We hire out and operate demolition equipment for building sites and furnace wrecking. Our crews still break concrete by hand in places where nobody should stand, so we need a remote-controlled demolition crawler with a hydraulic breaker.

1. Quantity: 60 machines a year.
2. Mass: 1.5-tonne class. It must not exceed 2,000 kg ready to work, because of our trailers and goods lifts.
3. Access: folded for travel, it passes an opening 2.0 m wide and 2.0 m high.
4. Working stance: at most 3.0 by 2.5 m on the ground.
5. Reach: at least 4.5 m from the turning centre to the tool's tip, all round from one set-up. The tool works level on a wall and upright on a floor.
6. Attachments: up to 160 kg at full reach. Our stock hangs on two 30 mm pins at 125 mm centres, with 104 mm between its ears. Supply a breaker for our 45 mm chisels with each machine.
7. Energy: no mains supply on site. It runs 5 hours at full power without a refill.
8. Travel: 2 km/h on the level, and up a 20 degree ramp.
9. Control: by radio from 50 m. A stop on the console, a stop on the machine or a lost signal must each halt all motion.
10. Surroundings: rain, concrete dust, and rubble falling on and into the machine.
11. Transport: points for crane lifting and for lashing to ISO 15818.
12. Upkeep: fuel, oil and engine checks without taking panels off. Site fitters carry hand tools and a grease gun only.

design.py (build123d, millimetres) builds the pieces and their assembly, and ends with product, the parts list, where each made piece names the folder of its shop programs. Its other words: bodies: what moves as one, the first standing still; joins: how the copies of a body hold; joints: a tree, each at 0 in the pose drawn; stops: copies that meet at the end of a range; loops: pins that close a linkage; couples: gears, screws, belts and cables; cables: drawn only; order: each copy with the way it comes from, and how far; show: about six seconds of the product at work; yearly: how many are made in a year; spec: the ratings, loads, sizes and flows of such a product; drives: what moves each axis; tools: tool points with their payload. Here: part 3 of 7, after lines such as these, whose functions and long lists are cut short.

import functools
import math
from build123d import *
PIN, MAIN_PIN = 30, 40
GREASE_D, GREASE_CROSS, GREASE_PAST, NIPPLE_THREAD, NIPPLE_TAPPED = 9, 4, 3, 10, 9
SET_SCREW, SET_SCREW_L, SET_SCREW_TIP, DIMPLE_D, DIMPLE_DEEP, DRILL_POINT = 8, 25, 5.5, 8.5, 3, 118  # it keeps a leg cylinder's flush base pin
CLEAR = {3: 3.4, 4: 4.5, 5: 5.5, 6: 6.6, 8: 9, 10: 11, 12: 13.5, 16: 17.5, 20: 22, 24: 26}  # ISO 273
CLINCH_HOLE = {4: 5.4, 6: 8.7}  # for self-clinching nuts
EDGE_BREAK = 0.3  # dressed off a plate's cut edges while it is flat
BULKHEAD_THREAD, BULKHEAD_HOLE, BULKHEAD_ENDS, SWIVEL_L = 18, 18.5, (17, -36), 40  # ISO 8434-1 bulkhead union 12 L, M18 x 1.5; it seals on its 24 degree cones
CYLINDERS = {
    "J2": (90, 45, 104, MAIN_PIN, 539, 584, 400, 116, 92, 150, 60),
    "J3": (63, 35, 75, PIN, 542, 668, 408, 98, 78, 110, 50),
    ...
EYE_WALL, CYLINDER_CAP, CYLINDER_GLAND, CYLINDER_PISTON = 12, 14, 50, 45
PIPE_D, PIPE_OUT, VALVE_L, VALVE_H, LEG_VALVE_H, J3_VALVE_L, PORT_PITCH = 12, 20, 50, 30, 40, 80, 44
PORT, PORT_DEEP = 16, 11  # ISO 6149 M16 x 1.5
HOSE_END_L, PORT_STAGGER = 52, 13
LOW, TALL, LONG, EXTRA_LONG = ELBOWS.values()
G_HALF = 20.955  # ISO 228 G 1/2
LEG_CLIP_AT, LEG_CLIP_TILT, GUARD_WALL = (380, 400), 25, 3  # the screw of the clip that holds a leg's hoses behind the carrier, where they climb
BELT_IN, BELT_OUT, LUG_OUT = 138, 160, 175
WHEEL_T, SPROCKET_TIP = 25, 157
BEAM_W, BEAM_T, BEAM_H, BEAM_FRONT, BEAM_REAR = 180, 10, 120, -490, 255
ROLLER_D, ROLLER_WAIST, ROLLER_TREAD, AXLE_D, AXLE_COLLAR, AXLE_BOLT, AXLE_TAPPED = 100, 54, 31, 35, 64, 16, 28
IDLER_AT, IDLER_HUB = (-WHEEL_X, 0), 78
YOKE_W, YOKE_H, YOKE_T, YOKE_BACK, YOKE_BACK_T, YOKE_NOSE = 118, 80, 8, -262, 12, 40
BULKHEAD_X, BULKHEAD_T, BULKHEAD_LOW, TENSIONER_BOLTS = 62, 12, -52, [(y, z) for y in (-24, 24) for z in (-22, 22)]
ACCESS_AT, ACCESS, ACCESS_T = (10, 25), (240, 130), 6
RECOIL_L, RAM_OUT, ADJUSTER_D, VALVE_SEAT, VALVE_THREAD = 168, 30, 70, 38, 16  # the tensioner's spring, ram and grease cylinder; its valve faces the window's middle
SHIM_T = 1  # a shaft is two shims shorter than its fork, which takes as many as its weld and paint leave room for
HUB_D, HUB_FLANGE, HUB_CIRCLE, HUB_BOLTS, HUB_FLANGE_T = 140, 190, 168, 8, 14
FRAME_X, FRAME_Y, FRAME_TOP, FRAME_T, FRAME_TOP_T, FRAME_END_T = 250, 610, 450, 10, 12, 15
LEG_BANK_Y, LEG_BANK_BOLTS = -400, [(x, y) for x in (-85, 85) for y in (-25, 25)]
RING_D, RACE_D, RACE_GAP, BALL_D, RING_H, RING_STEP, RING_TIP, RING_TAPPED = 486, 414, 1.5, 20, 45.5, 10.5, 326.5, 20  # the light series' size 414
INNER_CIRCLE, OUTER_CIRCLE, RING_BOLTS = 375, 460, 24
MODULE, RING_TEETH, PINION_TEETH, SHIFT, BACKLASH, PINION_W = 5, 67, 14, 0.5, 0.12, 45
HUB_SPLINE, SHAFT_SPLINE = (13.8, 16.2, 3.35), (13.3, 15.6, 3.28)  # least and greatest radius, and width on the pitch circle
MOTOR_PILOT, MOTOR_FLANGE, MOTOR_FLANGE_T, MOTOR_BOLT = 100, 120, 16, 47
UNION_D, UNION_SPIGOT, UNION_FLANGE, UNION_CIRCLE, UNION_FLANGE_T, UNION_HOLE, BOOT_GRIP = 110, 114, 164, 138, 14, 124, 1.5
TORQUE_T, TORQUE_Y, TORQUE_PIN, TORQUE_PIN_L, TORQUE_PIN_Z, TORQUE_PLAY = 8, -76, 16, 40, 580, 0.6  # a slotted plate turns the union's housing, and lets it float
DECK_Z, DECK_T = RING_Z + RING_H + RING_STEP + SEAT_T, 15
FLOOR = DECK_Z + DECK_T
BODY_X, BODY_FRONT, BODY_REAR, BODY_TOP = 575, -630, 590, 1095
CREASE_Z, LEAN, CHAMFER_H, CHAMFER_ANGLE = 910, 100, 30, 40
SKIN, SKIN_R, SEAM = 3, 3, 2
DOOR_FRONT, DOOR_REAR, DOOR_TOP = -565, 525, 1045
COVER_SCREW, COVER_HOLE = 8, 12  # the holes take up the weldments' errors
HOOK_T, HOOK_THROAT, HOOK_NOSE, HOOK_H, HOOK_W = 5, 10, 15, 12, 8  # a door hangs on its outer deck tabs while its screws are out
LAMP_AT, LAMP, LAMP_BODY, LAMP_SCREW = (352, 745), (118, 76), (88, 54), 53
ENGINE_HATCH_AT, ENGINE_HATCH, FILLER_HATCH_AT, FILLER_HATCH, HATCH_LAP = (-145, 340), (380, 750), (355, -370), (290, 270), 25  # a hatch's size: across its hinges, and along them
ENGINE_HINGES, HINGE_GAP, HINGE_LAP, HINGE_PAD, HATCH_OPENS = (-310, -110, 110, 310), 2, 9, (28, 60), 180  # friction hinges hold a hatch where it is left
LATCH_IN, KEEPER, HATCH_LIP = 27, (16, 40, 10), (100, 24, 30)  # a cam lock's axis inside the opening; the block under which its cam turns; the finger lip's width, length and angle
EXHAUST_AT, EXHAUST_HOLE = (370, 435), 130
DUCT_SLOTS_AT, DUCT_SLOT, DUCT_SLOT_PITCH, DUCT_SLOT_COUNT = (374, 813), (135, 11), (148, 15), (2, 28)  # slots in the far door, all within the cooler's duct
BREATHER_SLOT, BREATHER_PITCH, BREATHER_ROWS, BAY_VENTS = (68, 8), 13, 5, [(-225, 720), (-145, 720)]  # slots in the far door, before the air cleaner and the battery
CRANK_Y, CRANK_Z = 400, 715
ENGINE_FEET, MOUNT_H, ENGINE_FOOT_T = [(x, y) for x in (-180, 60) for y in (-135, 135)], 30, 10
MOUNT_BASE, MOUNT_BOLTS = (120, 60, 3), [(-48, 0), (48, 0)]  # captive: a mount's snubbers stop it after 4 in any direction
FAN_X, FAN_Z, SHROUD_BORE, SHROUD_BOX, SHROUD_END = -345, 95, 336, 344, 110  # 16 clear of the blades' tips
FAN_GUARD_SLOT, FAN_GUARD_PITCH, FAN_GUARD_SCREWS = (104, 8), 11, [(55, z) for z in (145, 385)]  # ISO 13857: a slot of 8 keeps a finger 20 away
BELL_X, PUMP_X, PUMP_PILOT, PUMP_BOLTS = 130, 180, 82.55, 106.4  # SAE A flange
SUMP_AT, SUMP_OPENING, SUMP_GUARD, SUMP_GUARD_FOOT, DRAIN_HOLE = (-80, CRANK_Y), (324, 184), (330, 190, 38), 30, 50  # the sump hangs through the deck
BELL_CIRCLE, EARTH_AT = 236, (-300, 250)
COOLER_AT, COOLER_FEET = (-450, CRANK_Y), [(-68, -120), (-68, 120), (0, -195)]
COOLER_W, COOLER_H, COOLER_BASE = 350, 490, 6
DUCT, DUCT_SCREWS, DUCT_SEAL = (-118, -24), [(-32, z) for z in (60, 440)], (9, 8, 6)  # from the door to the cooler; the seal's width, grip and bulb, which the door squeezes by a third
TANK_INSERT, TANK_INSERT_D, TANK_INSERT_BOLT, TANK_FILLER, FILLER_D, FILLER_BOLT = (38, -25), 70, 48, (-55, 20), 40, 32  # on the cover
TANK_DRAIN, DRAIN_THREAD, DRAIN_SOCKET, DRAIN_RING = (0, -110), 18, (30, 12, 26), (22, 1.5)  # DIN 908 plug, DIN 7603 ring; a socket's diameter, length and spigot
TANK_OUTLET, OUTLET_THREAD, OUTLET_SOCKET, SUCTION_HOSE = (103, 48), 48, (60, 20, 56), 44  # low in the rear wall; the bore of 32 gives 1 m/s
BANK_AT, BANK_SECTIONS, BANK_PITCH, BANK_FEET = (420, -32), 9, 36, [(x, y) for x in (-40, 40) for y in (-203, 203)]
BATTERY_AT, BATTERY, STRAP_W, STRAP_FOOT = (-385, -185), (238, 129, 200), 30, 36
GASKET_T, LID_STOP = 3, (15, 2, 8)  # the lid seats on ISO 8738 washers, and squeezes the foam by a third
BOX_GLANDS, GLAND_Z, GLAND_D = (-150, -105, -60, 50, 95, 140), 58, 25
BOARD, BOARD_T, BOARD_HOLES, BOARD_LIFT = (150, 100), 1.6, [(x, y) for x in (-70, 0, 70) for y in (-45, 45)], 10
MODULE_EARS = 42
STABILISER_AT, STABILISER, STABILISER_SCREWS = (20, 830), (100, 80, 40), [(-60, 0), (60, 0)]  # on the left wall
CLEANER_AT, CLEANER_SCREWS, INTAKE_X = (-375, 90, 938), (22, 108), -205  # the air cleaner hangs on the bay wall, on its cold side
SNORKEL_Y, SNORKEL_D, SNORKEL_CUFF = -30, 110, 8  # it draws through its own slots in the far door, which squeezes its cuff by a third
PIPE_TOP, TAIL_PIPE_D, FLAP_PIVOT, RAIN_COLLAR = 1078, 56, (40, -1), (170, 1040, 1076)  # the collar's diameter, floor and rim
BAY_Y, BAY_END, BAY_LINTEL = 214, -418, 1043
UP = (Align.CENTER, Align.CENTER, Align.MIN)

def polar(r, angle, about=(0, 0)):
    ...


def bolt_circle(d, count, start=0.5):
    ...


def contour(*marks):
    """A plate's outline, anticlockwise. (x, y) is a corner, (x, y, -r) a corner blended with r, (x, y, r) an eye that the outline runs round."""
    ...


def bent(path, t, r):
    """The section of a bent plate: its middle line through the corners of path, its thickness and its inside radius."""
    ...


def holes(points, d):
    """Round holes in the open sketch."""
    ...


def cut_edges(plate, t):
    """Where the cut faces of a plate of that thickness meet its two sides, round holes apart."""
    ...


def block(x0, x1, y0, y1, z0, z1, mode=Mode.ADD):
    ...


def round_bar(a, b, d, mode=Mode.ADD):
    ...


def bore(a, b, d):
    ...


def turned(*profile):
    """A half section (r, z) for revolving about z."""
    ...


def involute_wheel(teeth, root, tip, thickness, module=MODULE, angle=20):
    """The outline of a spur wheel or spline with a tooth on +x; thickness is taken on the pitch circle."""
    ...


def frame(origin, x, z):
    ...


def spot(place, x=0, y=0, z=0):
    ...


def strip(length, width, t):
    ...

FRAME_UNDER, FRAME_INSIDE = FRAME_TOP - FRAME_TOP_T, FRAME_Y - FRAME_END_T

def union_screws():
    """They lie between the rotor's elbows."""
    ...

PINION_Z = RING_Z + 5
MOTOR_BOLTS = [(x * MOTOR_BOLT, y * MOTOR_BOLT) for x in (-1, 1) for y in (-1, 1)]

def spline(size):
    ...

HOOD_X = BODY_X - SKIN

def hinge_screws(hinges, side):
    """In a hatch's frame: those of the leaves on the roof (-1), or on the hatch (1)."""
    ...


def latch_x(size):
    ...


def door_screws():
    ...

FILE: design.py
def side_door(vented, dressed):
    front, rear, top = DOOR_FRONT + SEAM, DOOR_REAR - SEAM, DOOR_TOP - SEAM
    with BuildPart() as door:
        with BuildSketch():
            add(contour((front, DECK_Z), (rear, DECK_Z), (rear, top, -5), (front + 39, top, -5), (front, CREASE_Z + 59, -5)))
            holes(door_screws(), COVER_HOLE)
            if vented:
                with Locations(DUCT_SLOTS_AT):
                    with GridLocations(*DUCT_SLOT_PITCH, *DUCT_SLOT_COUNT):
                        SlotOverall(*DUCT_SLOT, mode=Mode.SUBTRACT)  # the cooler's air
                with Locations((SNORKEL_Y, CLEANER_AT[2]), *BAY_VENTS):
                    with GridLocations(0, BREATHER_PITCH, 1, BREATHER_ROWS):
                        SlotOverall(*BREATHER_SLOT, mode=Mode.SUBTRACT)
        extrude(amount=SKIN)
        if dressed:
            chamfer(cut_edges(door, SKIN), EDGE_BREAK)
    return door.part


def make_side_door(dressed=True):
    return side_door(False, dressed)


def make_vented_door(dressed=True):
    return side_door(True, dressed)

def make_door_hook():
    """x inward from the door, y up from the top of the tab that it hangs on"""
    end = HOOK_THROAT + HOOK_W
    with BuildPart() as hook:
        with BuildSketch():
            add(contour((0, 0), (HOOK_THROAT, 0), (HOOK_THROAT, 5 - HOOK_NOSE), (end - 4, -HOOK_NOSE), (end, -HOOK_NOSE), (end, HOOK_H, -6), (0, HOOK_H)))
        extrude(amount=HOOK_T / 2, both=True)
    return hook.part


def hatch(size, hinges):
    with BuildPart() as plate:
        with BuildSketch(mode=Mode.PRIVATE) as cut_out:
            with Locations((latch_x(size), 0)):
                Circle(CAM_LOCK_D / 2 + 0.2)
                Rectangle(2 * CAM_LOCK_D, CAM_LOCK_FLAT + 0.4, mode=Mode.INTERSECT)
        with BuildSketch():
            with Locations((HINGE_GAP + size[0] / 2, 0)):
                RectangleRounded(*size, 12)
            holes(hinge_screws(hinges, 1), CLINCH_HOLE[6])
            add(cut_out.sketch, mode=Mode.SUBTRACT)
        extrude(amount=SKIN)
    return plate.part


def make_engine_hatch(dressed=True):
    (wide, length, angle), edge = HATCH_LIP, HINGE_GAP + ENGINE_HATCH[0]
    knee = (edge + SKIN, SKIN / 2)
    with BuildPart() as plate:
        add(hatch(ENGINE_HATCH, ENGINE_HINGES))
        with BuildSketch(Plane.XZ):
            add(bent([(edge, SKIN / 2), knee, polar(length, angle, knee)], SKIN, SKIN_R))
        extrude(amount=wide / 2, both=True)
        if dressed:
            chamfer(cut_edges(plate, SKIN), EDGE_BREAK)
    return plate.part


def make_filler_hatch(dressed=True):
    with BuildPart() as plate:
        add(hatch(FILLER_HATCH, [0]))
        if dressed:
            chamfer(cut_edges(plate, SKIN), EDGE_BREAK)
    return plate.part


def make_hinge_pad():
    """It lifts a hinge's fixed leaf to the hatch's level"""
    with BuildPart() as pad:
        with BuildSketch():
            with Locations((-HINGE_GAP - HINGE_PAD[0] / 2, 0)):
                RectangleRounded(*HINGE_PAD, 3)
            holes(hinge_screws([0], -1), CLEAR[6])
        extrude(amount=SKIN)
    return pad.part


def make_latch_keeper():
    return strip(*KEEPER)



POST_FUSE_H, LUG_L, STUD, STUD_L = 14, 38, 8, 12
HEXAGONS = {6: (10, 4), 8: (13, 5.3), 10: (16, 6.4), 12: (18, 7.5), 16: (24, 10), 20: (30, 12.5)}  # ISO 4017: across flats, height


def hexagon(af, z0, z1, plane=Plane.XY):
    """A hexagon with chamfered corners."""
    c = af * 0.062
    body = Solid.extrude(Face(Wire.make_polygon([Vector(*polar(af / math.sqrt(3), 60 * k), z0) for k in range(6)])), (0, 0, z1 - z0))
    return plane * (body & Solid.revolve(turned((0, z0), (af / 2, z0), (af * 0.578, z0 + c), (af * 0.578, z1 - c), (af / 2, z1), (0, z1)), 360, Axis.Z))


def shank(d, length):
    tip = min(0.6, 0.12 * d)
    revolve(turned((0, 0), (0, -length), (d / 2 - tip, -length), (d / 2, tip - length), (d / 2, 0)), Axis.Z)


def make_hex_bolt(d, length):
    with BuildPart() as bolt:
        shank(d, length)
        add(hexagon(HEXAGONS[d][0], 0, HEXAGONS[d][1]))
    return bolt.part


def key_socket(af, top, deep):
    add(Solid.extrude(Face(Wire.make_polygon([Vector(*polar(af / math.sqrt(3), 60 * k), top) for k in range(6)])), (0, 0, -deep)), mode=Mode.SUBTRACT)


def make_cap_screw(d, length):
    head, key = {3: (5.5, 2.5), 4: (7, 3), 6: (10, 5), 8: (13, 6), 10: (16, 8), 12: (18, 10)}[d]
    with BuildPart() as screw:
        shank(d, length)
        revolve(turned((0, 0), (head / 2, 0), (head / 2, 0.9 * d), (head / 2 - 0.09 * d, d), (0, d)), Axis.Z)
        key_socket(key, d, 0.55 * d)
    return screw.part


def make_button_screw(d, length):
    head, high, key = {4: (7.6, 2.2, 2.5), 6: (10.5, 3.3, 4), 8: (14, 4.4, 5)}[d]
    with BuildPart() as screw:
        shank(d, length)
        with BuildSketch(Plane.XZ):
            with BuildLine():
                Polyline((head * 0.2, high), (0, high), (0, 0), (head / 2, 0), (head / 2, 0.15 * high))
                ThreePointArc((head / 2, 0.15 * high), (head * 0.385, 0.66 * high), (head * 0.2, high))
            make_face()
        revolve(axis=Axis.Z)
        key_socket(key, high, 0.6 * high)
    return screw.part


def make_countersunk_screw(d, length):
    """ISO 10642, from its head's top."""
    with BuildPart() as screw:
        shank(d, length)
        revolve(turned((0, 0), (0, -0.62 * d), (d / 2, -0.62 * d), (1.12 * d, 0)), Axis.Z)
        key_socket(4, 0, 2.64)
    return screw.part


def make_cover_screw():
    with BuildPart() as screw:
        add(make_button_screw(COVER_SCREW, 12))
        Cylinder(8.9, 1.5, align=UP)  # ISO 7380-2
    return screw.part


def make_set_screw():
    r, tip = SET_SCREW / 2, SET_SCREW_TIP / 2
    with BuildPart() as screw:
        revolve(turned((0, 0), (0, -SET_SCREW_L), (tip, -SET_SCREW_L), (r, r - tip - SET_SCREW_L), (r, -0.6), (r - 0.6, 0)), Axis.Z)
        key_socket(4, 0, 9.75)
    return screw.part


def make_torque_pin():
    """ISO 7379; its shoulder seats on z = 0."""
    with BuildPart() as screw:
        revolve(turned((0, -18), (5.4, -18), (6, -17.4), (6, -4), (4.8, -4), (4.8, 0), (TORQUE_PIN / 2, 0), (TORQUE_PIN / 2, TORQUE_PIN_L), (12, TORQUE_PIN_L), (12, TORQUE_PIN_L + 10), (0, TORQUE_PIN_L + 10)), Axis.Z)
        key_socket(8, TORQUE_PIN_L + 10, 6)
    return screw.part


def make_lock_nut(d):
    af, high, top = {6: (10, 5.2, 7), 10: (16, 8.4, 11.4), 16: (24, 14.8, 19.6), 20: (30, 18, 24), 24: (36, 21.5, 28.7)}[d]  # ISO 7040
    with BuildPart() as nut:
        add(hexagon(af, 0, high))
        revolve(turned((0, high), (0.47 * af, high), (0.4 * af, top), (0, top)), Axis.Z)
        bore((0, 0, 0), (0, 0, top), d)
    return nut.part


def make_clinch_nut(d):
    body, high = {4: (7.9, 2), 6: (11, 4)}[d]
    with BuildPart() as nut:
        revolve(turned((d / 2, -0.9), (CLINCH_HOLE[d] / 2, -0.9), (CLINCH_HOLE[d] / 2, 0), (body / 2, 0), (body / 2, high), (d / 2, high)), Axis.Z)
    return nut.part


def make_lid_stop():
    with BuildPart() as washer:
        Cylinder(LID_STOP[0] / 2, LID_STOP[1], align=UP)
        bore((0, 0, 0), (0, 0, LID_STOP[1]), LID_STOP[2])
    return washer.part


def make_edge_guard(length, width, t, corner=None):
    """A rubber lining for a slot or window through t of steel: a flange on z = 0, a bead behind."""
    with BuildPart() as guard:
        for z, high, out, mode in ((0, 2, 3, Mode.ADD), (-t, t, 0, Mode.ADD), (-t - 2, 2, 1, Mode.ADD), (-t - 2, t + 4, -GUARD_WALL, Mode.SUBTRACT)):
            with BuildSketch(Plane.XY.offset(z)):
                if corner:
                    RectangleRounded(length + 2 * out, width + 2 * out, corner + out)
                else:
                    SlotOverall(length + 2 * out, width + 2 * out)
            extrude(amount=high, mode=mode)
    return guard.part


def make_post_fuse(size):
    """Its insulated nut screws onto a terminal's stud, whose end lies at z = 0."""
    with BuildPart() as holder:
        with BuildSketch(Plane.XY.offset(-STUD_L)):
            RectangleRounded(size, size, 4)
        extrude(amount=STUD_L + POST_FUSE_H)
        bore((0, 0, -STUD_L), (0, 0, 1), STUD)
    return holder.part


def make_earth_lug():
    with BuildPart() as lug:
        with BuildSketch():
            with Locations((6, 0)):
                SlotOverall(30, 18)
            holes([(0, 0)], 10.5)
        extrude(amount=2)
        round_bar((16, 0, 5.5), (LUG_L, 0, 5.5), 10)
    return lug.part


def make_nut(d, af, high):
    with BuildPart() as nut:
        add(hexagon(af, 0, high))
        bore((0, 0, 0), (0, 0, high), d)
    return nut.part


def make_spacer():
    with BuildPart() as spacer:
        shank(3, 5)
        add(hexagon(5.5, 0, BOARD_LIFT))
        bore((0, 0, BOARD_LIFT), (0, 0, BOARD_LIFT - 7), 3)
    return spacer.part


def hose_end(thread, af, ferrule):
    with BuildPart() as end:
        shank(thread, PORT_DEEP - 1)
        add(hexagon(af, 0, 9))
        add(hexagon(af, 9, 22))
        round_bar((0, 0, 22), (0, 0, 26), af - 6)
        round_bar((0, 0, 25), (0, 0, HOSE_END_L), ferrule)
        bore((0, 0, -PORT_DEEP), (0, 0, HOSE_END_L), thread - 7)
    return end.part


def make_hose_end():
    return hose_end(PORT, 22, 24)


def make_breaker_hose_end():
    return hose_end(G_HALF, 27, 28)


def make_bulkhead_union():
    """Its hexagon bears on z = 0."""
    with BuildPart() as union:
        round_bar(*[(0, 0, z) for z in BULKHEAD_ENDS], BULKHEAD_THREAD)
        add(hexagon(24, 0, 6))
        bore(*[(0, 0, z) for z in BULKHEAD_ENDS], 10)
    return union.part


def make_swivel_hose_end():
    """The union's end lies at z = 0, inside its nut."""
    with BuildPart() as end:
        add(hexagon(22, -8, 7))
        round_bar((0, 0, 7), (0, 0, 14), 16)
        round_bar((0, 0, 13), (0, 0, SWIVEL_L), 24)
        bore((0, 0, -8), (0, 0, 0), BULKHEAD_THREAD)
        bore((0, 0, 0), (0, 0, SWIVEL_L), 9)
    return end.part


def elbow(high, ferrule):
    """A swept hose end on z = 0, whose hose leaves toward +x."""
    tube, r = ferrule - 9, ferrule - 8
    with BuildPart() as end:
        add(hexagon(ferrule - 2, 0, 15))
        round_bar((0, 0, 15), (0, 0, high - r), tube)
        add(Solid.revolve(Plane.XY.offset(high - r) * Face(Wire.make_circle(tube / 2)), 90, Axis((r, 0, high - r), (0, 1, 0))))
        round_bar((r, 0, high), (r + 8, 0, high), tube)
        round_bar((r + 6, 0, high), (HOSE_END_L, 0, high), ferrule)
    return end.part


def make_hose_elbow(high):
    with BuildPart() as end:
        shank(PORT, PORT_DEEP - 1)
        add(elbow(high, 22))
    return end.part


def elbows(fittings, ferrule):
    """Elbow ends that come fitted to their unit, each a place and a height."""
    add([place * elbow(high, ferrule) for place, high in fittings])


def stubs(places, towards, d=20, length=30):
    """Hose fittings and plugs that are sold on their unit."""
    fitting = Solid.extrude(Face(Wire.make_polygon([Vector(polar(d / math.sqrt(3), 60 * k)) for k in range(6)])), (0, 0, 12)) + Solid.make_cylinder(d / 2 - 1, length)
    with Locations(*[Plane(at, z_dir=towards) for at in places]):
        add(fitting)


EYE_SPOT = 1 - PIN / 2 - EYE_WALL


def cylinder_ports(kind):
    """The places of a cylinder's two ports, z outward."""
    tube, at = CYLINDERS[kind][2], CYLINDERS[kind][9]
    if kind == "Leg":
        return [frame((at - VALVE_L / 2, tube / 2 + LEG_VALVE_H - 16, s * PORT_PITCH / 2), (0, 1, 0), (-1, 0, 0)) for s in (-1, 1)]
    if kind == "J3":  # in the near face, so that nothing hangs below the block as the arm is slewed low over the legs
        return [frame((at + s * PORT_PITCH / 2, tube / 2 + VALVE_H - 12, CYLINDERS[kind][10] / 2), (1, 0, 0), (0, 0, 1)) for s in (-1, 1)]
    return [frame((at + s * PORT_STAGGER, tube / 2 + VALVE_H, -s * PORT_STAGGER), (-1, 0, 0), (0, 1, 0)) for s in (-1, 1)]


def make_cylinder_barrel(kind):
    """Base pin at the origin along z; the load-holding valve and the pipe to the rod side stand toward +y."""
    inside, rod, tube, pin, mouth, _, _, eye_w, _, valve_at, valve_w = CYLINDERS[kind]
    neck, pipe, port = pin / 2 + EYE_WALL - 2, tube / 2 + PIPE_OUT, mouth - CYLINDER_GLAND - 12
    clip = (valve_at + port) / 2
    top, half = tube / 2 + (LEG_VALVE_H if kind == "Leg" else VALVE_H), (J3_VALVE_L if kind == "J3" else VALVE_L) / 2
    with BuildPart() as barrel:
        round_bar((neck, 0, 0), (mouth, 0, 0), tube)
        chamfer(barrel.edges().filter_by(GeomType.CIRCLE), 3)
        round_bar((mouth - CYLINDER_GLAND, 0, 0), (mouth - 4, 0, 0), tube + 4)
        round_bar((0, 0, -eye_w / 2), (0, 0, eye_w / 2), pin + 2 * EYE_WALL)
        block(0, neck + 4, -pin * 0.6, pin * 0.6, -tube * 0.3, tube * 0.3)
        block(valve_at - half, valve_at + half, tube / 2 - 8, top, -20, 20)
        block(valve_at - half, valve_at + half, tube / 2 + 6, top, -valve_w / 2, valve_w / 2)
        if kind == "Leg":
            round_bar((valve_at, tube / 2 + 4, 0), (port, tube / 2 + 4, 0), PIPE_D)
            round_bar((port, 0, 0), (port, tube / 2 + 12, 0), 22)
        elif kind == "J3":  # its pipe lies along the far side
            round_bar((valve_at, tube / 2 - 2, -16), (port, tube / 2 - 2, -16), PIPE_D)
            round_bar((port, 0, -16), (port, tube / 2 + 6, -16), 20)
        else:
            round_bar((valve_at, pipe, 0), (port - 14, pipe, 0), PIPE_D)
            add(Solid.revolve(Plane((port - 14, pipe, 0), z_dir=(1, 0, 0)) * Face(Wire.make_circle(PIPE_D / 2)), 90, Axis((port - 14, pipe - 14, 0), (0, 0, -1))))
            round_bar((port, 0, 0), (port, pipe - 14, 0), 20)
            block(clip - 8, clip + 8, 0, pipe + 9, -9, 9)
        if kind == "J4":  # a band holds the pipe's clip, and closes on top
            round_bar((clip - 6, 0, 0), (clip + 6, 0, 0), tube + 2)
            block(clip - 4, clip + 4, -tube / 2 - 7, 0, -5, 5)
        bore((neck + CYLINDER_CAP, 0, 0), (mouth - CYLINDER_GLAND, 0, 0), inside)
        bore((mouth - CYLINDER_GLAND, 0, 0), (mouth, 0, 0), rod + 0.1)
        bore((0, 0, -eye_w), (0, 0, eye_w), pin + 0.04)
        if kind == "Leg":  # the flush pin is greased through the eye
            bore((-pin, 0, 0), (EYE_SPOT, 0, 0), 14)
            bore((EYE_SPOT, 0, 0), (EYE_SPOT + 8, 0, 0), NIPPLE_THREAD)
            bore((EYE_SPOT, 0, 0), (0, 0, 0), GREASE_CROSS)
        for place in cylinder_ports(kind):
            bore(place.position, (place * Pos(0, 0, -PORT_DEEP - 1)).position, PORT)
    return barrel.part


def make_cylinder_rod(kind):
    """Rod pin at the origin along z."""
    inside, rod, _, pin, mouth, closed, stroke, _, eye_w, _, _ = CYLINDERS[kind]
    tail = pin / 2 + EYE_WALL - 2 + CYLINDER_CAP - closed
    with BuildPart() as ram:
        round_bar((tail, 0, 0), (tail + CYLINDER_PISTON, 0, 0), inside - 0.1)  # piston
        round_bar((tail, 0, 0), (mouth - CYLINDER_GLAND - stroke - closed, 0, 0), (inside + rod) / 2)  # stop tube
        round_bar((tail, 0, 0), (0, 0, 0), rod)
        round_bar((0, 0, -eye_w / 2), (0, 0, eye_w / 2), pin + 2 * EYE_WALL)
        bore((0, 0, -eye_w), (0, 0, eye_w), pin + 0.04)
    return ram.part


DRIVE_SEAT = BEAM_T - BEAM_W / 2
DRIVE_PORTS = [(16, 0, DRIVE_SEAT - z) for z in (38, 62)]  # side by side, so that both hoses sweep over the cross tube


def make_drive_case():
    """z outward from the middle of the belt."""
    with BuildPart() as case:
        round_bar((0, 0, DRIVE_SEAT), (0, 0, DRIVE_SEAT + HUB_FLANGE_T), HUB_FLANGE)
        round_bar((0, 0, DRIVE_SEAT - 25), (0, 0, DRIVE_SEAT), HUB_D - 10)
        block(-48, 16, -34, 34, DRIVE_SEAT - 75, DRIVE_SEAT - 25)
        round_bar((0, 0, DRIVE_SEAT), (0, 0, 55), 100)
        round_bar((0, 0, 40), (0, 0, 55), 112)
        stubs(DRIVE_PORTS, (1, 0, 0))
        for x, y in bolt_circle(HUB_CIRCLE, HUB_BOLTS):
            bore((x, y, DRIVE_SEAT), (x, y, DRIVE_SEAT + HUB_FLANGE_T), 10)
    return case.part


def make_drive_hub():
    start, seat, r = DRIVE_SEAT + HUB_FLANGE_T + 0.2, -WHEEL_T / 2, HUB_D / 2
    with BuildPart() as hub:
        revolve(turned((50.05, start), (r, start), (r, seat - HUB_FLANGE_T), (HUB_FLANGE / 2, seat - HUB_FLANGE_T), (HUB_FLANGE / 2, seat), (r, seat), (r, 78), (r - 6, 84), (r - 12, 84), (r - 12, 81), (0, 81), (0, 55.1), (56.1, 55.1), (56.1, 39.9), (50.05, 39.9)), Axis.Z)
        for x, y in bolt_circle(HUB_CIRCLE, HUB_BOLTS):
            bore((x, y, seat), (x, y, seat - HUB_FLANGE_T), 10)
        for y in (-40, 40):  # oil plugs
            add(hexagon(17, 81, 86, Plane((0, y, 0))))
    return hub.part


def axle(length):
    """A sealed wheel's shaft, with a seal collar and a tapped hole at each end"""
    end, r, collar = length / 2, AXLE_D / 2, AXLE_COLLAR / 2
    half = [(0, end - AXLE_TAPPED), (AXLE_BOLT / 2, end - AXLE_TAPPED), (AXLE_BOLT / 2, end), (collar, end), (collar, end - 12), (r, end - 12)]
    with BuildPart() as shaft:
        revolve(turned(*half, *[(r, -z) for r, z in half[::-1]]), Axis.Z)
    return shaft.part


def sealed_wheel(length, *rim):
    """It runs in oil on that shaft; rim is its outline from the hub's end to the middle"""
    end, r, collar = length / 2, AXLE_D / 2 + 0.03, AXLE_COLLAR / 2 + 0.2
    half = [(r, end - 12.1), (collar, end - 12.1), (collar, rim[0][1]), *rim]
    with BuildPart() as wheel:
        revolve(turned(*half, *[(r, -z) for r, z in half[::-1]]), Axis.Z)
    return wheel.part


ROLLER_L, IDLER_L = BEAM_W - 2 * (BEAM_T + SHIM_T), YOKE_W - 2 * (YOKE_T + SHIM_T)


def make_roller_shaft():
    return axle(ROLLER_L)


def make_roller():
    end, r = ROLLER_L / 2 - 4, ROLLER_D / 2
    return sealed_wheel(ROLLER_L, (r - 2, end), (r, end - 2), (r, end - ROLLER_TREAD), (ROLLER_WAIST / 2, end - ROLLER_TREAD))  # its waist clears the belt's horns


def make_idler_shaft():
    return axle(IDLER_L)


def make_idler_disc():
    end, hub, rim = IDLER_L / 2 - 4, IDLER_HUB / 2, WHEEL_T / 2
    return sealed_wheel(IDLER_L, (hub - 2, end), (hub, end - 2), (hub, 16), (hub + 10, 6), (BELT_IN - 32, 6), (BELT_IN - 25, rim), (BELT_IN - 2, rim), (BELT_IN, rim - 2))


def make_tensioner():
    """In the track's frame, z outward: a caged recoil spring at the yoke, in line with a grease cylinder at the bulkhead."""
    seat = YOKE_BACK + 14
    collar, x = seat + RECOIL_L, ACCESS_AT[0]
    with BuildPart() as unit:
        round_bar((YOKE_BACK, 0, 0), (seat, 0, 0), 104)
        round_bar((collar, 0, 0), (collar + 12, 0, 0), 104)
        with Locations(*[Location((seat + 12 + 24 * k, 0, 0), (0, 90, 0)) for k in range(7)]):
            Torus(40, 10)  # wire 20: 570 MPa at its preload
        round_bar((seat, 0, 0), (collar, 0, 0), 61)
        round_bar((collar, 0, 0), (BULKHEAD_X, 0, 0), 46)
        round_bar((collar + 12 + RAM_OUT, 0, 0), (BULKHEAD_X, 0, 0), ADJUSTER_D)
        round_bar((BULKHEAD_X, 0, 0), (BULKHEAD_X + BULKHEAD_T + 24, 0, 0), 20)
        round_bar((x, 0, 0), (x, 0, VALVE_SEAT), 30)
        bore((x, 0, VALVE_SEAT), (x, 0, VALVE_SEAT - 16), VALVE_THREAD)
        for y, z in TENSIONER_BOLTS:
            bore((YOKE_BACK, y, z), (seat, y, z), 10)
    return unit.part


def make_adjuster_valve():
    """Grease is pumped in by its nipple; slackened one turn, it lets the grease out."""
    with BuildPart() as valve:
        shank(VALVE_THREAD, 14)
        add(hexagon(19, 0, 20))
        revolve(turned((0, 20), (3, 20), (2.4, 23), (3.2, 24), (3.2, 25), (1.6, 27.5), (0, 27.5)), Axis.Z)
    return valve.part


def make_ring_inner():
    r = (RACE_D - RACE_GAP) / 2
    with BuildPart() as ring:
        revolve(turned((0, 0), (r - 1, 0), (r, 1), (r, RING_H), (0, RING_H)), Axis.Z)
        with Locations((0, 0, (RING_H + RING_STEP) / 2)):
            Torus(RACE_D / 2, BALL_D / 2)  # the row of balls
        with Locations(Rot(0, 0, 90)):
            add(Solid.extrude(involute_wheel(RING_TEETH, RING_TIP / 2, MODULE * (RING_TEETH / 2 + 1.25), MODULE * math.pi / 2 + BACKLASH), (0, 0, RING_H)), mode=Mode.SUBTRACT)
        with Locations(*bolt_circle(INNER_CIRCLE, RING_BOLTS, 0)):
            Cylinder(6, RING_TAPPED, align=UP, mode=Mode.SUBTRACT)
    return ring.part


def make_ring_outer():
    top, inside, out = RING_H + RING_STEP, (RACE_D + RACE_GAP) / 2, RING_D / 2
    with BuildPart() as ring:
        revolve(turned((inside, RING_STEP), (out, RING_STEP), (out, top - 1), (out - 1, top), (inside, top)), Axis.Z)
        with Locations((0, 0, top / 2)):
            Torus(RACE_D / 2, BALL_D / 2 + 0.05, mode=Mode.SUBTRACT)
        with Locations(*bolt_circle(OUTER_CIRCLE, RING_BOLTS, 0)):
            Cylinder(CLEAR[12] / 2, top, align=UP, mode=Mode.SUBTRACT)
    return ring.part


MOTOR_PORTS = [(40, y, 205) for y in (-18, 18)]


def make_slew_motor_case():
    """From the deck's top, on the pinion's axis: flange, brake, orbital motor, crossover valve."""
    with BuildPart() as case:
        with BuildSketch():
            RectangleRounded(MOTOR_FLANGE, MOTOR_FLANGE, 12)
            holes(MOTOR_BOLTS, CLEAR[12])
        extrude(amount=MOTOR_FLANGE_T)
        revolve(turned((0, -12), (MOTOR_PILOT / 2 - 0.1, -12), (MOTOR_PILOT / 2 - 0.1, 0), (52, 0), (52, 80), (42, 88), (42, 130), (46, 130), (46, 185), (0, 185)), Axis.Z)
        block(-40, 40, -36, 36, 185, 225)
        stubs(MOTOR_PORTS, (1, 0, 0))
        bore((0, 0, -12), (0, 0, 60.1), 40.06)
        bore((0, 0, 44.9), (0, 0, 60.1), 50.2)
    return case.part


def make_slew_motor_shaft():
    end, shoulder = PINION_Z - FLOOR + 1, PINION_Z - FLOOR + PINION_W
    with BuildPart() as shaft:
        revolve(turned((0, shoulder), (20, shoulder), (20, 45), (25, 45), (25, 60), (0, 60)), Axis.Z)
        extrude(Pos(0, 0, end) * spline(SHAFT_SPLINE), shoulder - end, dir=(0, 0, 1))
        bore((0, 0, end), (0, 0, end + 20), 8)
    return shaft.part


UNION_BOTTOM, UNION_TOP, UNION_SEAT = 392, 632, UNION_D / 2 - 2
UNION_LOW = [frame((*polar(42, at), UNION_BOTTOM), (*polar(1, way), 0), (0, 0, -1)) for at, way in ((0, 30), (60, 25), (180, 150), (120, 155), (300, 295), (240, 245))]  # right track, left track, legs
RING_PLUGS = (10 - UNION_D / 2, 0, 600), (0, 0, UNION_BOTTOM)  # the slip ring's two sides
UNION_HIGH = [Rot(0, 0, angle) * frame((UNION_SEAT, 0, z), (0, 0, 1), (1, 0, 0)) for angle in (-30, 0, 30) for z in (614, 578)]  # z outward
UNION_ELBOWS = ["Long hose elbow", "Extra long hose elbow"] * 3
TORQUE_SEAT = frame((0, -UNION_SEAT, TORQUE_PIN_Z), (1, 0, 0), (0, -1, 0))


def make_union_rotor():
    """It goes in from below, with its housing."""
    r, rim, low = UNION_D / 2, UNION_FLANGE / 2, FRAME_UNDER - UNION_FLANGE_T
    with BuildPart() as rotor:
        revolve(turned((0, UNION_BOTTOM), (r, UNION_BOTTOM), (r, low), (rim, low), (rim, FRAME_UNDER), (UNION_SPIGOT / 2, FRAME_UNDER), (UNION_SPIGOT / 2, FRAME_TOP), (30, FRAME_TOP), (30, 515), (36, 515), (36, 525), (0, 525)), Axis.Z)
        for x, y in union_screws():
            bore((x, y, low), (x, y, FRAME_UNDER), CLEAR[10])
        elbows([(seat, LOW) for seat in UNION_LOW], 21)
        stubs(RING_PLUGS[1:], (0, 0, -1), 17, 20)
    return rotor.part


def make_union_housing():
    low = FRAME_TOP + 0.2
    with BuildPart() as housing:
        revolve(turned((30.03, low), (UNION_D / 2, low), (UNION_D / 2, UNION_TOP), (22, UNION_TOP), (22, UNION_TOP + 10), (0, UNION_TOP + 10), (0, 525.1), (36.1, 525.1), (36.1, 514.9), (30.03, 514.9)), Axis.Z)
        for seat, d, deep in [(seat, PORT, PORT_DEEP + 1) for seat in UNION_HIGH] + [(TORQUE_SEAT, 12, 22)]:
            bore(seat.position, spot(seat, z=5), 24)
            bore(seat.position, spot(seat, z=-deep), d)
        bore(RING_PLUGS[0], (-UNION_D, *RING_PLUGS[0][1:]), 20)
    return housing.part


def make_union_boot():
    """From the deck's top: it closes the gap round the union, and lets it float. Its neck and its groove grip by the rubber's stretch."""
    neck, groove = UNION_D / 2 - BOOT_GRIP, UNION_HOLE / 2 + BOOT_GRIP
    with BuildPart() as boot:
        revolve(turned((groove - 4, -DECK_T - 2), (groove + 1, -DECK_T - 2), (groove + 1, -DECK_T), (groove, -DECK_T), (groove, 0), (groove + 4, 0), (groove + 4, 3), (groove, 3), (neck + 4, 14), (neck + 4, 18), (neck, 18), (neck, 13), (groove - 4, 3)), Axis.Z)
    return boot.part


def valve_sections(count):
    """A row of proportional sections along y between two end blocks, standing on z = 0, with a solenoid at each end of each spool."""
    half = count * BANK_PITCH / 2
    with BuildPart() as section:
        block(-53, 53, -17, 17, 8, 70)
        round_bar((-112, 0, 36), (112, 0, 36), 32)
        for side in (-1, 1):
            block(side * 76, side * 100, -10, 10, 42, 66)
    with BuildPart() as bank:
        block(-50, 50, -half, half, 10, 66)
        for side in (-1, 1):
            block(-55, 55, side * half, side * (half + 26), 0, 70)
        with GridLocations(0, BANK_PITCH, 1, count):
            add(section.part)
    return bank.part


def bank_ports(k):
    return [(x, (k + 0.5 - BANK_SECTIONS / 2) * BANK_PITCH, 70) for x in (-24, 24)]


BANK_END = BANK_SECTIONS * BANK_PITCH / 2 + 13
BANK_MAINS = [(-36, BANK_END, 70), (36, BANK_END, 70)]  # load sensing, return
BANK_INLET = frame((36, -BANK_END, 70), (1, 2, 0), (0, 0, 1)), EXTRA_LONG
BANK_ELBOWS = {k: [(frame(at, (-1, 0, 0), (0, 0, 1)), high) for at, high in zip(bank_ports(k), heights)] for k, heights in ((0, (LONG, EXTRA_LONG)), (1, (LONG, EXTRA_LONG)), (2, (LOW, TALL)), (3, (LOW, TALL)), (8, (LONG, EXTRA_LONG)))}  # the others' hoses have room to arch


def make_valve_bank():
    with BuildPart() as bank:
        add(valve_sections(BANK_SECTIONS))
        for side in (-1, 1):
            block(-55, 55, side * (BANK_END + 10), side * (BANK_END + 42), 0, 12)
            block(side * 72, side * 104, -BANK_END, BANK_END, 66, 84)  # the solenoids' cable duct
        stubs([p for k in range(BANK_SECTIONS) if k not in BANK_ELBOWS for p in bank_ports(k)] + BANK_MAINS, (0, 0, 1), 22)
        elbows([BANK_INLET, *(fitting for pair in BANK_ELBOWS.values() for fitting in pair)], 24)
        for x, y in BANK_FEET:
            bore((x, y, 0), (x, y, 12), CLEAR[10])
    return bank.part


def leg_ports(ahead, side):
    """The elbows of one leg's section, each a place and a height. The bank hangs with x rearward and z down."""
    if ahead < 0:
        return [(frame((x, side * 1.5 * BANK_PITCH, 70), (-slant, side, 0), (0, 0, 1)), LOW) for x, slant in ((24, 0.6), (-24, 0.4))]
    return [(frame((x, side * BANK_PITCH / 2, 70), (1, side * 0.1, 0), (0, 0, 1)), high) for x, high in ((24, LOW), (-24, TALL))]


LEG_BANK_MAINS = [(frame((35, side * (2 * BANK_PITCH + 13), 70), (1, -side * 0.1, 0), (0, 0, 1)), LOW) for side in (1, -1)]


def make_leg_bank():
    with BuildPart() as bank:
        add(valve_sections(4))
        elbows([fitting for ahead in (-1, 1) for side in (-1, 1) for fitting in leg_ports(ahead, side)], 18)
        elbows(LEG_BANK_MAINS, 21)
        for side in (-1, 1):
            block(side * 72, side * 104, -66, 66, 66, 80)
        for x, y in LEG_BANK_BOLTS:
            bore((y, x, 0), (y, x, 18), 10)
    return bank.part


ENGINE_FOOT = FLOOR + MOUNT_H - CRANK_Z
STARTER_POST, EARTH_POST, ALTERNATOR_POST = (-75, -140, 48), (-230, -107, -30), (-245, 130, 160)
ENGINE_PLUG, SENSOR_PLUG, SUMP_Z = (-222, -131, 130), (-222, -131, 105), -214  # both in its relay box
FUEL_PORTS = [(x, -122, 172) for x in (-95, -65)]
COOLANT_PORTS = [(-290, -60, 295), (-290, -110, -90)]
INTAKE_PORT = (INTAKE_X, -125, CLEANER_AT[2] - CRANK_Z)
PULLEYS = [(0, 0, 108), (122, 90, 56), (0, FAN_Z, 74)]  # crank, alternator, fan


def make_engine():
    """About its crankshaft, flywheel toward +x."""
    with BuildPart() as engine:
        block(-260, 90, -95, 95, -90, 172)
        block(-230, 70, -80, 80, SUMP_Z, -90)  # sump
        block(-240, 70, -85, 85, 172, 290)  # head
        block(-225, 55, -55, 55, 290, 362)  # rocker cover
        fillet(engine.edges().filter_by(Axis.Z), 14)
        add(hexagon(19, SUMP_Z - 5, SUMP_Z, Plane((SUMP_AT[0], 0, 0))))  # drain plug
        round_bar((85, 0, 0), (BELL_X, 0, 0), 264)  # flywheel housing
        bore((BELL_X - 8, 0, 0), (BELL_X, 0, 0), 204)
        round_bar((-95, -132, -10), (25, -132, -10), 84)  # starter
        round_bar((-60, -135, 42), (20, -135, 42), 44)
        round_bar((-50, *STARTER_POST[1:]), (STARTER_POST[0] + STUD_L, *STARTER_POST[1:]), 14)
        round_bar((-50, *STARTER_POST[1:]), STARTER_POST, STUD)
        round_bar((EARTH_POST[0], -90, EARTH_POST[2]), EARTH_POST, 12)
        block(-110, -20, -135, -90, 80, 155)  # injection pump
        round_bar((-20, -116, 132), (45, -116, 132), 38)  # stop solenoid
        block(-20, 50, -135, -90, 72, 108)  # the governor's actuator
        for at in FUEL_PORTS:
            round_bar((*at[:2], 150), at, 9)
        block(-240, -150, ENGINE_PLUG[1], -90, 90, 145)  # relays for run, glow and start
        block(-195, -155, -140, -90, 52, 74)  # oil filter
        round_bar((-175, -130, 52), (-175, -130, -25), 66)
        round_bar((INTAKE_X, -80, INTAKE_PORT[2]), INTAKE_PORT, 40)
        block(-190, 30, 80, 116, 176, 215)  # exhaust manifold
        round_bar((-272, 122, 90), (-170, 122, 90), 108)  # alternator
        round_bar((*ALTERNATOR_POST[:2], 130), ALTERNATOR_POST, 14)
        for y, z, d in PULLEYS:
            round_bar((-292, y, z), (-250, y, z), d)
        with BuildSketch(Plane.YZ.offset(-288)):  # fan belt
            add(contour((0, 0, 58), (122, 90, 31), (0, FAN_Z, 40)))
            add(contour((0, 0, 51), (122, 90, 24), (0, FAN_Z, 34)), mode=Mode.SUBTRACT)
        extrude(amount=10)
        round_bar((FAN_X - 19, 0, FAN_Z), (-290, 0, FAN_Z), 66)  # the fan blows out through the cooler
        with Locations(*[Pos(FAN_X, 0, FAN_Z) * Rot(60 * k, 0, 0) * Pos(0, 0, 86) * Rot(0, 0, -25) for k in range(6)]):
            Box(3, 28, 124)
        with Locations(*[Pos(FAN_X, 0, FAN_Z) * Rot(60 * k, 0, 0) * Pos(0, 0, 104) * Rot(0, 0, -25) for k in range(6)]):
            Box(3, 70, 88)
        for x, y, z in COOLANT_PORTS:
            round_bar((x, y, z), (x + 50, y, z), 30)
            block(x + 42, x + 80, y - 19, y * 0.5, z + math.copysign(19, z), z * 0.7)
        for x, y in ENGINE_FEET:
            block(x - 24, x + 24, y * 0.5, y * 1.18, ENGINE_FOOT, ENGINE_FOOT + ENGINE_FOOT_T)
            block(x - 24, x + 24, y * 0.5, y * 0.76, ENGINE_FOOT, -70)
            bore((x, y, ENGINE_FOOT), (x, y, ENGINE_FOOT + ENGINE_FOOT_T), CLEAR[10])
        for y, z in bolt_circle(BELL_CIRCLE, 4):
            bore((BELL_X, y, z), (BELL_X - 18, y, z), 10)
    return engine.part


def make_belt_guard():
    with BuildPart() as guard:
        for start, over, mode in ((-296, 13, Mode.ADD), (-294, 11, Mode.SUBTRACT)):
            with BuildSketch(Plane.YZ.offset(start)):
                add(contour(*[(y, z, d / 2 + over) for y, z, d in PULLEYS]))
            extrude(amount=-260 - start, mode=mode)
        bore((-272, *PULLEYS[1][:2]), (-260, *PULLEYS[1][:2]), 110)
        bore((-296, 0, FAN_Z), (-294, 0, FAN_Z), 72)
    return guard.part


def make_silencer():
    """A collar under the roof's hole catches what falls past the pipe, and its spout leads it down the rear wall."""
    x, y, (collar, floor, rim) = EXHAUST_AT[0], EXHAUST_AT[1] - CRANK_Y, RAIN_COLLAR
    floor, rim, top, spout = floor - CRANK_Z, rim - CRANK_Z, PIPE_TOP - CRANK_Z, BODY_REAR - CRANK_Y - 25
    with BuildPart() as can:
        round_bar((150, y, 240), (440, y, 240), 130)
        fillet(can.edges().filter_by(GeomType.CIRCLE), 12)
        round_bar((30, 102, 192), (165, 102, 192), 30)
        block(160, 210, y, 122, 168, 236)
        round_bar((x, y, floor), (x, y, rim), collar)
        block(x - 14, x + 14, y, spout, floor, floor + 20)
        bore((x, y, floor + 2), (x, y, rim), collar - 4)
        block(x - 12, x + 12, y, spout, floor + 2, floor + 20, Mode.SUBTRACT)
        round_bar((x, y, 240), (x, y, top), TAIL_PIPE_D)
        bore((x, y, 200), (x, y, top), TAIL_PIPE_D - 6)
        bore((x, y, 170), (x, y, 200), 5)  # drain
    return can.part

def make_rain_cap_clamp():
    """From the pipe's mouth."""
    (x, z), r = FLAP_PIVOT, TAIL_PIPE_D / 2
    with BuildPart() as clamp:
        round_bar((0, 0, -24), (0, 0, -4), TAIL_PIPE_D + 5)
        for side in (-1, 1):
            block(r, x + 6, side * 4, side * 6.5, -24, -4)
            block(x - 5, x + 6, side * 4, side * 6.5, -4, z + 5)
        round_bar((x, -8, z), (x, 8, z), 5)
        block(-r - 14, -r, -5, 5, -22, -6)
        add(hexagon(10, -9, 9, Plane((-r - 8, 0, -14), z_dir=(0, 1, 0))))
        bore((0, 0, -24), (0, 0, 0), TAIL_PIPE_D)
    return clamp.part


def make_rain_cap_flap():
    """The gas lifts it against its own weight, of which its tail balances a part."""
    x, z = FLAP_PIVOT
    with BuildPart() as flap:
        Cylinder(TAIL_PIPE_D / 2 + 4, 1.5, align=UP)
        block(0, x, -1.5, 1.5, 1.5, 5)
        round_bar((x, -3.8, z), (x, 3.8, z), 12)
        block(x, x + 22, -3.5, 3.5, z - 5, z + 5)
        bore((x, -4, z), (x, 4, z), 5.1)
    return flap.part


CLEANER_OUTLET, CLEANER_FOOT = (INTAKE_X - CLEANER_AT[0], 60, 0), BAY_Y - CLEANER_AT[1]
SNORKEL_AT = (-HOOD_X - CLEANER_AT[0] + SNORKEL_CUFF * 2 / 3, SNORKEL_Y - CLEANER_AT[1], 0)


def make_air_cleaner():
    """About its can, whose element is drawn out toward the far door."""
    (out, end, _), (bell, ahead, _), inlet, r = CLEANER_OUTLET, SNORKEL_AT, -85, 28
    with BuildPart() as can:
        round_bar((-125, 0, 0), (125, 0, 0), 120)
        fillet(can.edges().filter_by(GeomType.CIRCLE), 10)
        for start, towards, centre, turn in (((out - r, 0, 0), (1, 0, 0), (out - r, r, 0), 1), ((inlet, ahead + r, 0), (0, -1, 0), (inlet - r, ahead + r, 0), -1)):
            add(Solid.revolve(Plane(start, z_dir=towards) * Face(Wire.make_circle(22)), 90, Axis(centre, (0, 0, turn))))
        for a, b in (((120, 0, 0), (out - r, 0, 0)), ((out, r, 0), (out, end, 0)), ((inlet, 0, 0), (inlet, ahead + r, 0)), ((inlet - r, ahead, 0), (bell + 30, ahead, 0))):
            round_bar(a, b, 44)
        mouth = Plane(SNORKEL_AT, z_dir=(1, 0, 0))
        revolve(mouth * turned((SNORKEL_D / 2 - 10, 0), (SNORKEL_D / 2, 0), (SNORKEL_D / 2, 4), (22, 30), (0, 30), (0, 28), (19, 28)), Axis(mouth.origin, mouth.z_dir))
        round_bar((45, 0, 0), (85, 0, 0), 126)  # its band and foot
        block(45, 85, 50, CLEANER_FOOT, -12, 12)
        block(CLEANER_SCREWS[0] - 10, CLEANER_SCREWS[1] + 10, CLEANER_FOOT - 14, CLEANER_FOOT, -12, 12)
        for x in CLEANER_SCREWS:
            bore((x, CLEANER_FOOT, 0), (x, CLEANER_FOOT - 14, 0), 6)
    return can.part


def make_snorkel_cuff():
    with BuildPart() as cuff:
        Cylinder(SNORKEL_D / 2, SNORKEL_CUFF, align=UP)
        bore((0, 0, 0), (0, 0, SNORKEL_CUFF), SNORKEL_D - 20)
    return cuff.part


def make_bell_housing():
    with BuildPart() as bell:
        revolve(Plane((0, 0, 0), x_dir=(0, 0, 1), z_dir=(1, 0, 0)) * turned((94, BELL_X), (132, BELL_X), (132, BELL_X + 10), (100, BELL_X + 10), (72, PUMP_X), (PUMP_PILOT / 2, PUMP_X), (PUMP_PILOT / 2, PUMP_X - 16), (70, PUMP_X - 16)), Axis.X)
        for y, z in bolt_circle(BELL_CIRCLE, 4):
            bore((BELL_X, y, z), (BELL_X + 10, y, z), CLEAR[10])
        for y in (-PUMP_BOLTS / 2, PUMP_BOLTS / 2):
            bore((PUMP_X, y, 0), (PUMP_X - 16, y, 0), 10)
    return bell.part


def make_pump_coupling():
    with BuildPart() as coupling:  # a nylon flange on the flywheel, splined to the pump's shaft
        round_bar((BELL_X - 8, 0, 0), (BELL_X + 2, 0, 0), 150)
        round_bar((BELL_X, 0, 0), (PUMP_X - 20, 0, 0), 50)
        bore((BELL_X, 0, 0), (PUMP_X, 0, 0), 19.1)
    return coupling.part


PUMP_PORTS = [((292, -40, -14), (0, -1, 0)), ((285, -25, 90), (0, -1, 0)), ((225, -26, 40), (0, -1, 1))]  # suction, load sensing, case drain
PUMP_OUTLET = frame((372, 0, 20), (0, -1, 0), (1, 0, 0)), EXTRA_LONG


def make_pump():
    with BuildPart() as pump:
        with BuildSketch(Plane.YZ.offset(PUMP_X)):
            add(contour((0, -8, 48), (PUMP_BOLTS / 2, 0, 14), (0, 8, 48), (-PUMP_BOLTS / 2, 0, 14)))
            holes([(-PUMP_BOLTS / 2, 0), (PUMP_BOLTS / 2, 0)], CLEAR[10])
        extrude(amount=12)
        round_bar((PUMP_X - 6, 0, 0), (PUMP_X, 0, 0), PUMP_PILOT - 0.1)
        round_bar((BELL_X + 4, 0, 0), (PUMP_X, 0, 0), 19)
        with BuildSketch(Plane.YZ.offset(PUMP_X + 12)):
            RectangleRounded(80, 112, 24)
        extrude(amount=130)
        block(320, 372, -45, 45, -60, 60)
        block(235, 305, -25, 25, 50, 112)  # pressure and flow controller
        for (at, towards), d in zip(PUMP_PORTS, (SUCTION_HOSE, 14, 20)):
            stubs([at], towards, d)
        elbows([PUMP_OUTLET], 26)
    return pump.part


def make_mount(d, high, thread, stud):
    with BuildPart() as mount:
        shank(thread, stud)
        mirror(about=Plane.XY.offset(high / 2))
        Cylinder(d / 2, high, align=UP)
    return mount.part


def make_engine_mount():
    length, width, t = MOUNT_BASE
    with BuildPart() as mount:
        with BuildSketch():
            add(contour((0, -1, width / 2 - 1), (*MOUNT_BOLTS[1], length / 2 - MOUNT_BOLTS[1][0]), (0, 1, width / 2 - 1), (*MOUNT_BOLTS[0], length / 2 - MOUNT_BOLTS[1][0])))
            holes(MOUNT_BOLTS, CLEAR[10])
        extrude(amount=t)
        revolve(turned((0, t), (25, t), (24, 9), (28, 9), (28, 22), (20, MOUNT_H), (5, MOUNT_H), (5, MOUNT_H + 28), (0, MOUNT_H + 28)), Axis.Z)
    return mount.part


COOLER_PORTS, COOLER_DRAIN = [(frame((0, -COOLER_W / 2, z), (1, 0, 0), (0, -1, 0)), 55) for z in (440, 345)], (20, -COOLER_W / 2, 45)


def cooler_threads():
    return [((x, side * wide / 2, z), (x, side * (wide / 2 - 14), z)) for wide, places in ((COOLER_W, DUCT_SCREWS), (SHROUD_BOX, FAN_GUARD_SCREWS)) for side in (-1, 1) for x, z in places]


def make_cooler():
    """Radiator and oil cooler side by side, with the fan's shroud toward +x."""
    centre = CRANK_Z + FAN_Z - FLOOR
    with BuildPart() as cooler:
        block(-40, 40, -COOLER_W / 2, COOLER_W / 2, COOLER_BASE, COOLER_H)
        for side in (-1, 1):
            with Locations(*[(side * 40, -150 + 20 * k, 250) for k in range(16)]):
                Box(8, 14, 390, mode=Mode.SUBTRACT)
        block(-84, 30, -212, COOLER_W / 2, 0, COOLER_BASE)
        block(40, 70, -SHROUD_BOX / 2, SHROUD_BOX / 2, centre - SHROUD_BOX / 2, centre + SHROUD_BOX / 2)
        round_bar((70, 0, centre), (SHROUD_END, 0, centre), SHROUD_BORE + 6)
        bore((40, 0, centre), (SHROUD_END, 0, centre), SHROUD_BORE)
        round_bar((6, 60, COOLER_H), (6, 60, COOLER_H + 22), 44)  # filler
        stubs([COOLER_DRAIN], (0, -1, 0), 14, 22)  # drain cock
        elbows(COOLER_PORTS, 30)
        for _, y, z in COOLANT_PORTS:
            round_bar((30, y, z + CRANK_Z - FLOOR), (75, y, z + CRANK_Z - FLOOR), 30)
        for x, y in COOLER_FEET:
            bore((x, y, 0), (x, y, COOLER_BASE), CLEAR[10])
        for start, end in cooler_threads():
            bore(start, end, 6)
    return cooler.part


def make_duct_seal():
    """It is clipped on the duct's edge, up one side, across and down the other."""
    (wide, grip, bulb), y, top = DUCT_SEAL, (COOLER_W + SKIN) / 2, COOLER_H + SKIN / 2
    with BuildPart() as seal:
        for t, start, mode in ((wide, DUCT[0] - bulb, Mode.ADD), (SKIN, DUCT[0], Mode.SUBTRACT)):
            block(start, DUCT[0] + grip, -y - t / 2, y + t / 2, top - t / 2, top + t / 2, mode)
            for side in (-1, 1):
                block(start, DUCT[0] + grip, side * y - t / 2, side * y + t / 2, COOLER_BASE, top, mode)
    return seal.part


INSERT_PORTS = [(x, 26, 26) for x in (-17, 17)]  # the pump's leakage and the return; or the fuel's feed and return


def make_tank_insert(depth, d, sizes):
    """A head on the tank's top, and what hangs from it."""
    with BuildPart() as unit:
        with BuildSketch():
            add(contour((0, -2, 42), (TANK_INSERT_BOLT, 0, 10), (0, 2, 42), (-TANK_INSERT_BOLT, 0, 10)))
            holes([(-TANK_INSERT_BOLT, 0), (TANK_INSERT_BOLT, 0)], CLEAR[6])
        extrude(amount=6)
        round_bar((0, 0, -8), (0, 0, 46), TANK_INSERT_D)
        add(hexagon(24, 46, 56))
        round_bar((0, 0, -depth), (0, 0, 0), d)
        for at, size in zip(INSERT_PORTS, sizes):
            stubs([at], (0, 1, 0), size, 40)
    return unit.part


def make_filler():
    with BuildPart() as filler:
        with BuildSketch():
            SlotOverall(80, 50, rotation=90)
            holes([(0, -FILLER_BOLT), (0, FILLER_BOLT)], CLEAR[6])
        extrude(amount=6)
        round_bar((0, 0, -70), (0, 0, 26), FILLER_D)
        round_bar((0, 0, 26), (0, 0, 52), 50)
    return filler.part


def make_weld_socket(size, thread, wall):
    """Its shoulder lies on z = 0, and its spigot in the wall."""
    d, length, spigot = size
    with BuildPart() as socket:
        revolve(turned((thread / 2, -wall), (spigot / 2, -wall), (spigot / 2, 0), (d / 2, 0), (d / 2, length), (thread / 2, length)), Axis.Z)
    return socket.part


def make_drain_plug():
    with BuildPart() as plug:
        shank(DRAIN_THREAD, 12)
        Cylinder(11.5, 4, align=UP)
        key_socket(8, 4, 7.5)
    return plug.part


def make_drain_ring():
    with BuildPart() as ring:
        Cylinder(DRAIN_RING[0] / 2, DRAIN_RING[1], align=UP)
        bore((0, 0, 0), (0, 0, DRAIN_RING[1]), DRAIN_THREAD + 0.2)
    return ring.part


STRAINER_OUT = 50


def make_suction_strainer():
    """It screws into the tank from outside, and seats on z = 0."""
    with BuildPart() as strainer:
        shank(OUTLET_THREAD, 18)
        round_bar((0, 0, -150), (0, 0, -18), OUTLET_THREAD - 4)
        add(hexagon(55, 0, 12))
        round_bar((0, 0, 12), (0, 0, STRAINER_OUT), SUCTION_HOSE + 2)  # its barb, with the hose's clamp
        bore((0, 0, -145), (0, 0, STRAINER_OUT), 30)
    return strainer.part


BATTERY_POSTS = [(side * 92, 40, BATTERY[2] + 18) for side in (1, -1)]


def make_battery():
    with BuildPart() as battery:
        Box(*BATTERY, align=UP)
        fillet(battery.edges(), 4)
        for x, y, z in BATTERY_POSTS:
            round_bar((x, y, BATTERY[2]), (x, y, z - STUD_L), 18)
            round_bar((x, y, BATTERY[2]), (x, y, z), STUD)
    return battery.part


MODULE_H = 34


def make_module(terminals):
    with BuildPart() as module:
        block(-34, 34, -28, 28, 0, MODULE_H)
        with BuildSketch():
            RectangleRounded(2 * MODULE_EARS + 10, 24, 4)
            holes([(-MODULE_EARS, 0), (MODULE_EARS, 0)], CLEAR[4])
        extrude(amount=4)
        with Locations((0, -28, MODULE_H), (0, 28, MODULE_H)):
            with GridLocations(60 / terminals, 0, terminals, 1):
                Box(5, 10, 8, mode=Mode.SUBTRACT)
    return module.part


STABILISER_LEADS = [(side * STABILISER[0] / 2, y, STABILISER[2] / 2) for side, y in ((1, -28), (1, -14), (1, 14), (1, 28))]  # in: plus, minus; out: plus, minus


def make_stabiliser():
    length, width, high = STABILISER
    with BuildPart() as case:
        Box(length, width, high, align=UP)
        with Locations((0, 0, high)):
            with GridLocations(10, 0, 9, 1):
                Box(5, width, 16, mode=Mode.SUBTRACT)
        with BuildSketch():
            RectangleRounded(2 * STABILISER_SCREWS[1][0] + 16, 20, 4)
            holes(STABILISER_SCREWS, CLEAR[6])
        extrude(amount=4)
    return case.part


def make_gland():
    with BuildPart() as gland:
        shank(GLAND_D, 10)
        add(hexagon(30, 0, 6))
        add(hexagon(29, 6, 22))
        revolve(turned((0, 22), (13, 22), (10, 28), (0, 28)), Axis.Z)
        bore((0, 0, -10), (0, 0, 28), 14.4)  # its seal has a hole for each cable
    return gland.part


def make_lamp_housing():
    """z outward from the hood's face."""
    with BuildPart() as lamp:
        with BuildSketch():
            RectangleRounded(*LAMP, 6)
            holes([(-LAMP_SCREW, 0), (LAMP_SCREW, 0)], CLEAR[4])
        extrude(amount=5)
        with BuildSketch():
            RectangleRounded(*LAMP_BODY, 4)
        extrude(amount=-32)
        block(-48, 48, -31, 31, 2, 5, Mode.SUBTRACT)
    return lamp.part


def make_lamp_lens():
    with BuildPart() as lens:
        block(-48, 48, -31, 31, 2, 4)
        with BuildSketch(Plane.XY.offset(4)):
            with GridLocations(22, 28, 4, 2):
                Circle(9)
        extrude(amount=2, taper=45)
    return lens.part


ISOLATOR_POSTS = [(x, 0, -56) for x in (-13, 13)]


def make_isolator():
    with BuildPart() as switch:
        revolve(turned((0, -40), (24, -40), (24, -SKIN), (11, -SKIN), (11, 14), (6, 14), (6, 24), (0, 24)), Axis.Z)
        block(-9, 9, -3, 3, 22, 40)
        for x, y, z in ISOLATOR_POSTS:
            round_bar((x, y, -40), (x, y, z), 10)
    return switch.part


def make_aerial():
    with BuildPart() as puck:
        Cylinder(24, 16, align=UP)
        fillet(puck.edges().group_by(Axis.Z)[-1], 8)
        shank(16, 14)
    return puck.part


GREASE_NIPPLE_D = 10  # thread, major diameter
GREASE_NIPPLE_DEEP = 5.5  # length of the thread
GREASE_NIPPLE_AF = 11  # hexagon, across flats
GREASE_NIPPLE_BODY = 3  # height of the hexagon
GREASE_NIPPLE_ANGLE = 0  # the head's lean from the thread's axis
GREASE_NIPPLE_Z = 3  # height at which the head's axis leaves the thread's
GREASE_NIPPLE_OUT = 0  # along the head's axis to its foot
GREASE_NIPPLE_HEAD = 6.5  # diameter of the head's bead, which the coupler grips


def make_grease_nipple_nipple():
    lean = math.radians(GREASE_NIPPLE_ANGLE)
    along = (math.sin(lean), 0, math.cos(lean))
    with BuildPart() as nipple:
        Cylinder(GREASE_NIPPLE_D / 2, GREASE_NIPPLE_DEEP, align=(Align.CENTER, Align.CENTER, Align.MAX))
        chamfer(nipple.edges().group_by(Axis.Z)[0], 0.6)
        with BuildSketch():
            RegularPolygon(GREASE_NIPPLE_AF / 2, 6, major_radius=False, rotation=30)  # a flat faces +x
        extrude(amount=GREASE_NIPPLE_BODY)
        with BuildSketch(Plane(origin=(0, 0, GREASE_NIPPLE_Z), x_dir=(along[2], 0, -along[0]), z_dir=(0, -1, 0))):  # half the head
            f = GREASE_NIPPLE_OUT
            Polygon((0, 0), (3, 0), (3, f), (2.45, f + 1.4), (2.45, f + 2.8), (GREASE_NIPPLE_HEAD / 2, f + 3.8), (GREASE_NIPPLE_HEAD / 2, f + 4.9), (1.6, f + 7.5), (0, f + 7.5), align=None)
        revolve(axis=Axis((0, 0, GREASE_NIPPLE_Z), along))
        with Locations(Plane(origin=(0, 0, GREASE_NIPPLE_Z), x_dir=(along[2], 0, -along[0]), z_dir=along).offset(GREASE_NIPPLE_OUT + 7.5)):
            Cylinder(1, 1, mode=Mode.SUBTRACT)
            with Locations((0, 0, -0.9)):
                Sphere(0.9)  # the ball that closes it
        with Locations((0, 0, -GREASE_NIPPLE_DEEP)):
            Cylinder(1.25, GREASE_NIPPLE_DEEP + GREASE_NIPPLE_Z, align=(Align.CENTER, Align.CENTER, Align.MIN), mode=Mode.SUBTRACT)
    return nipple.part
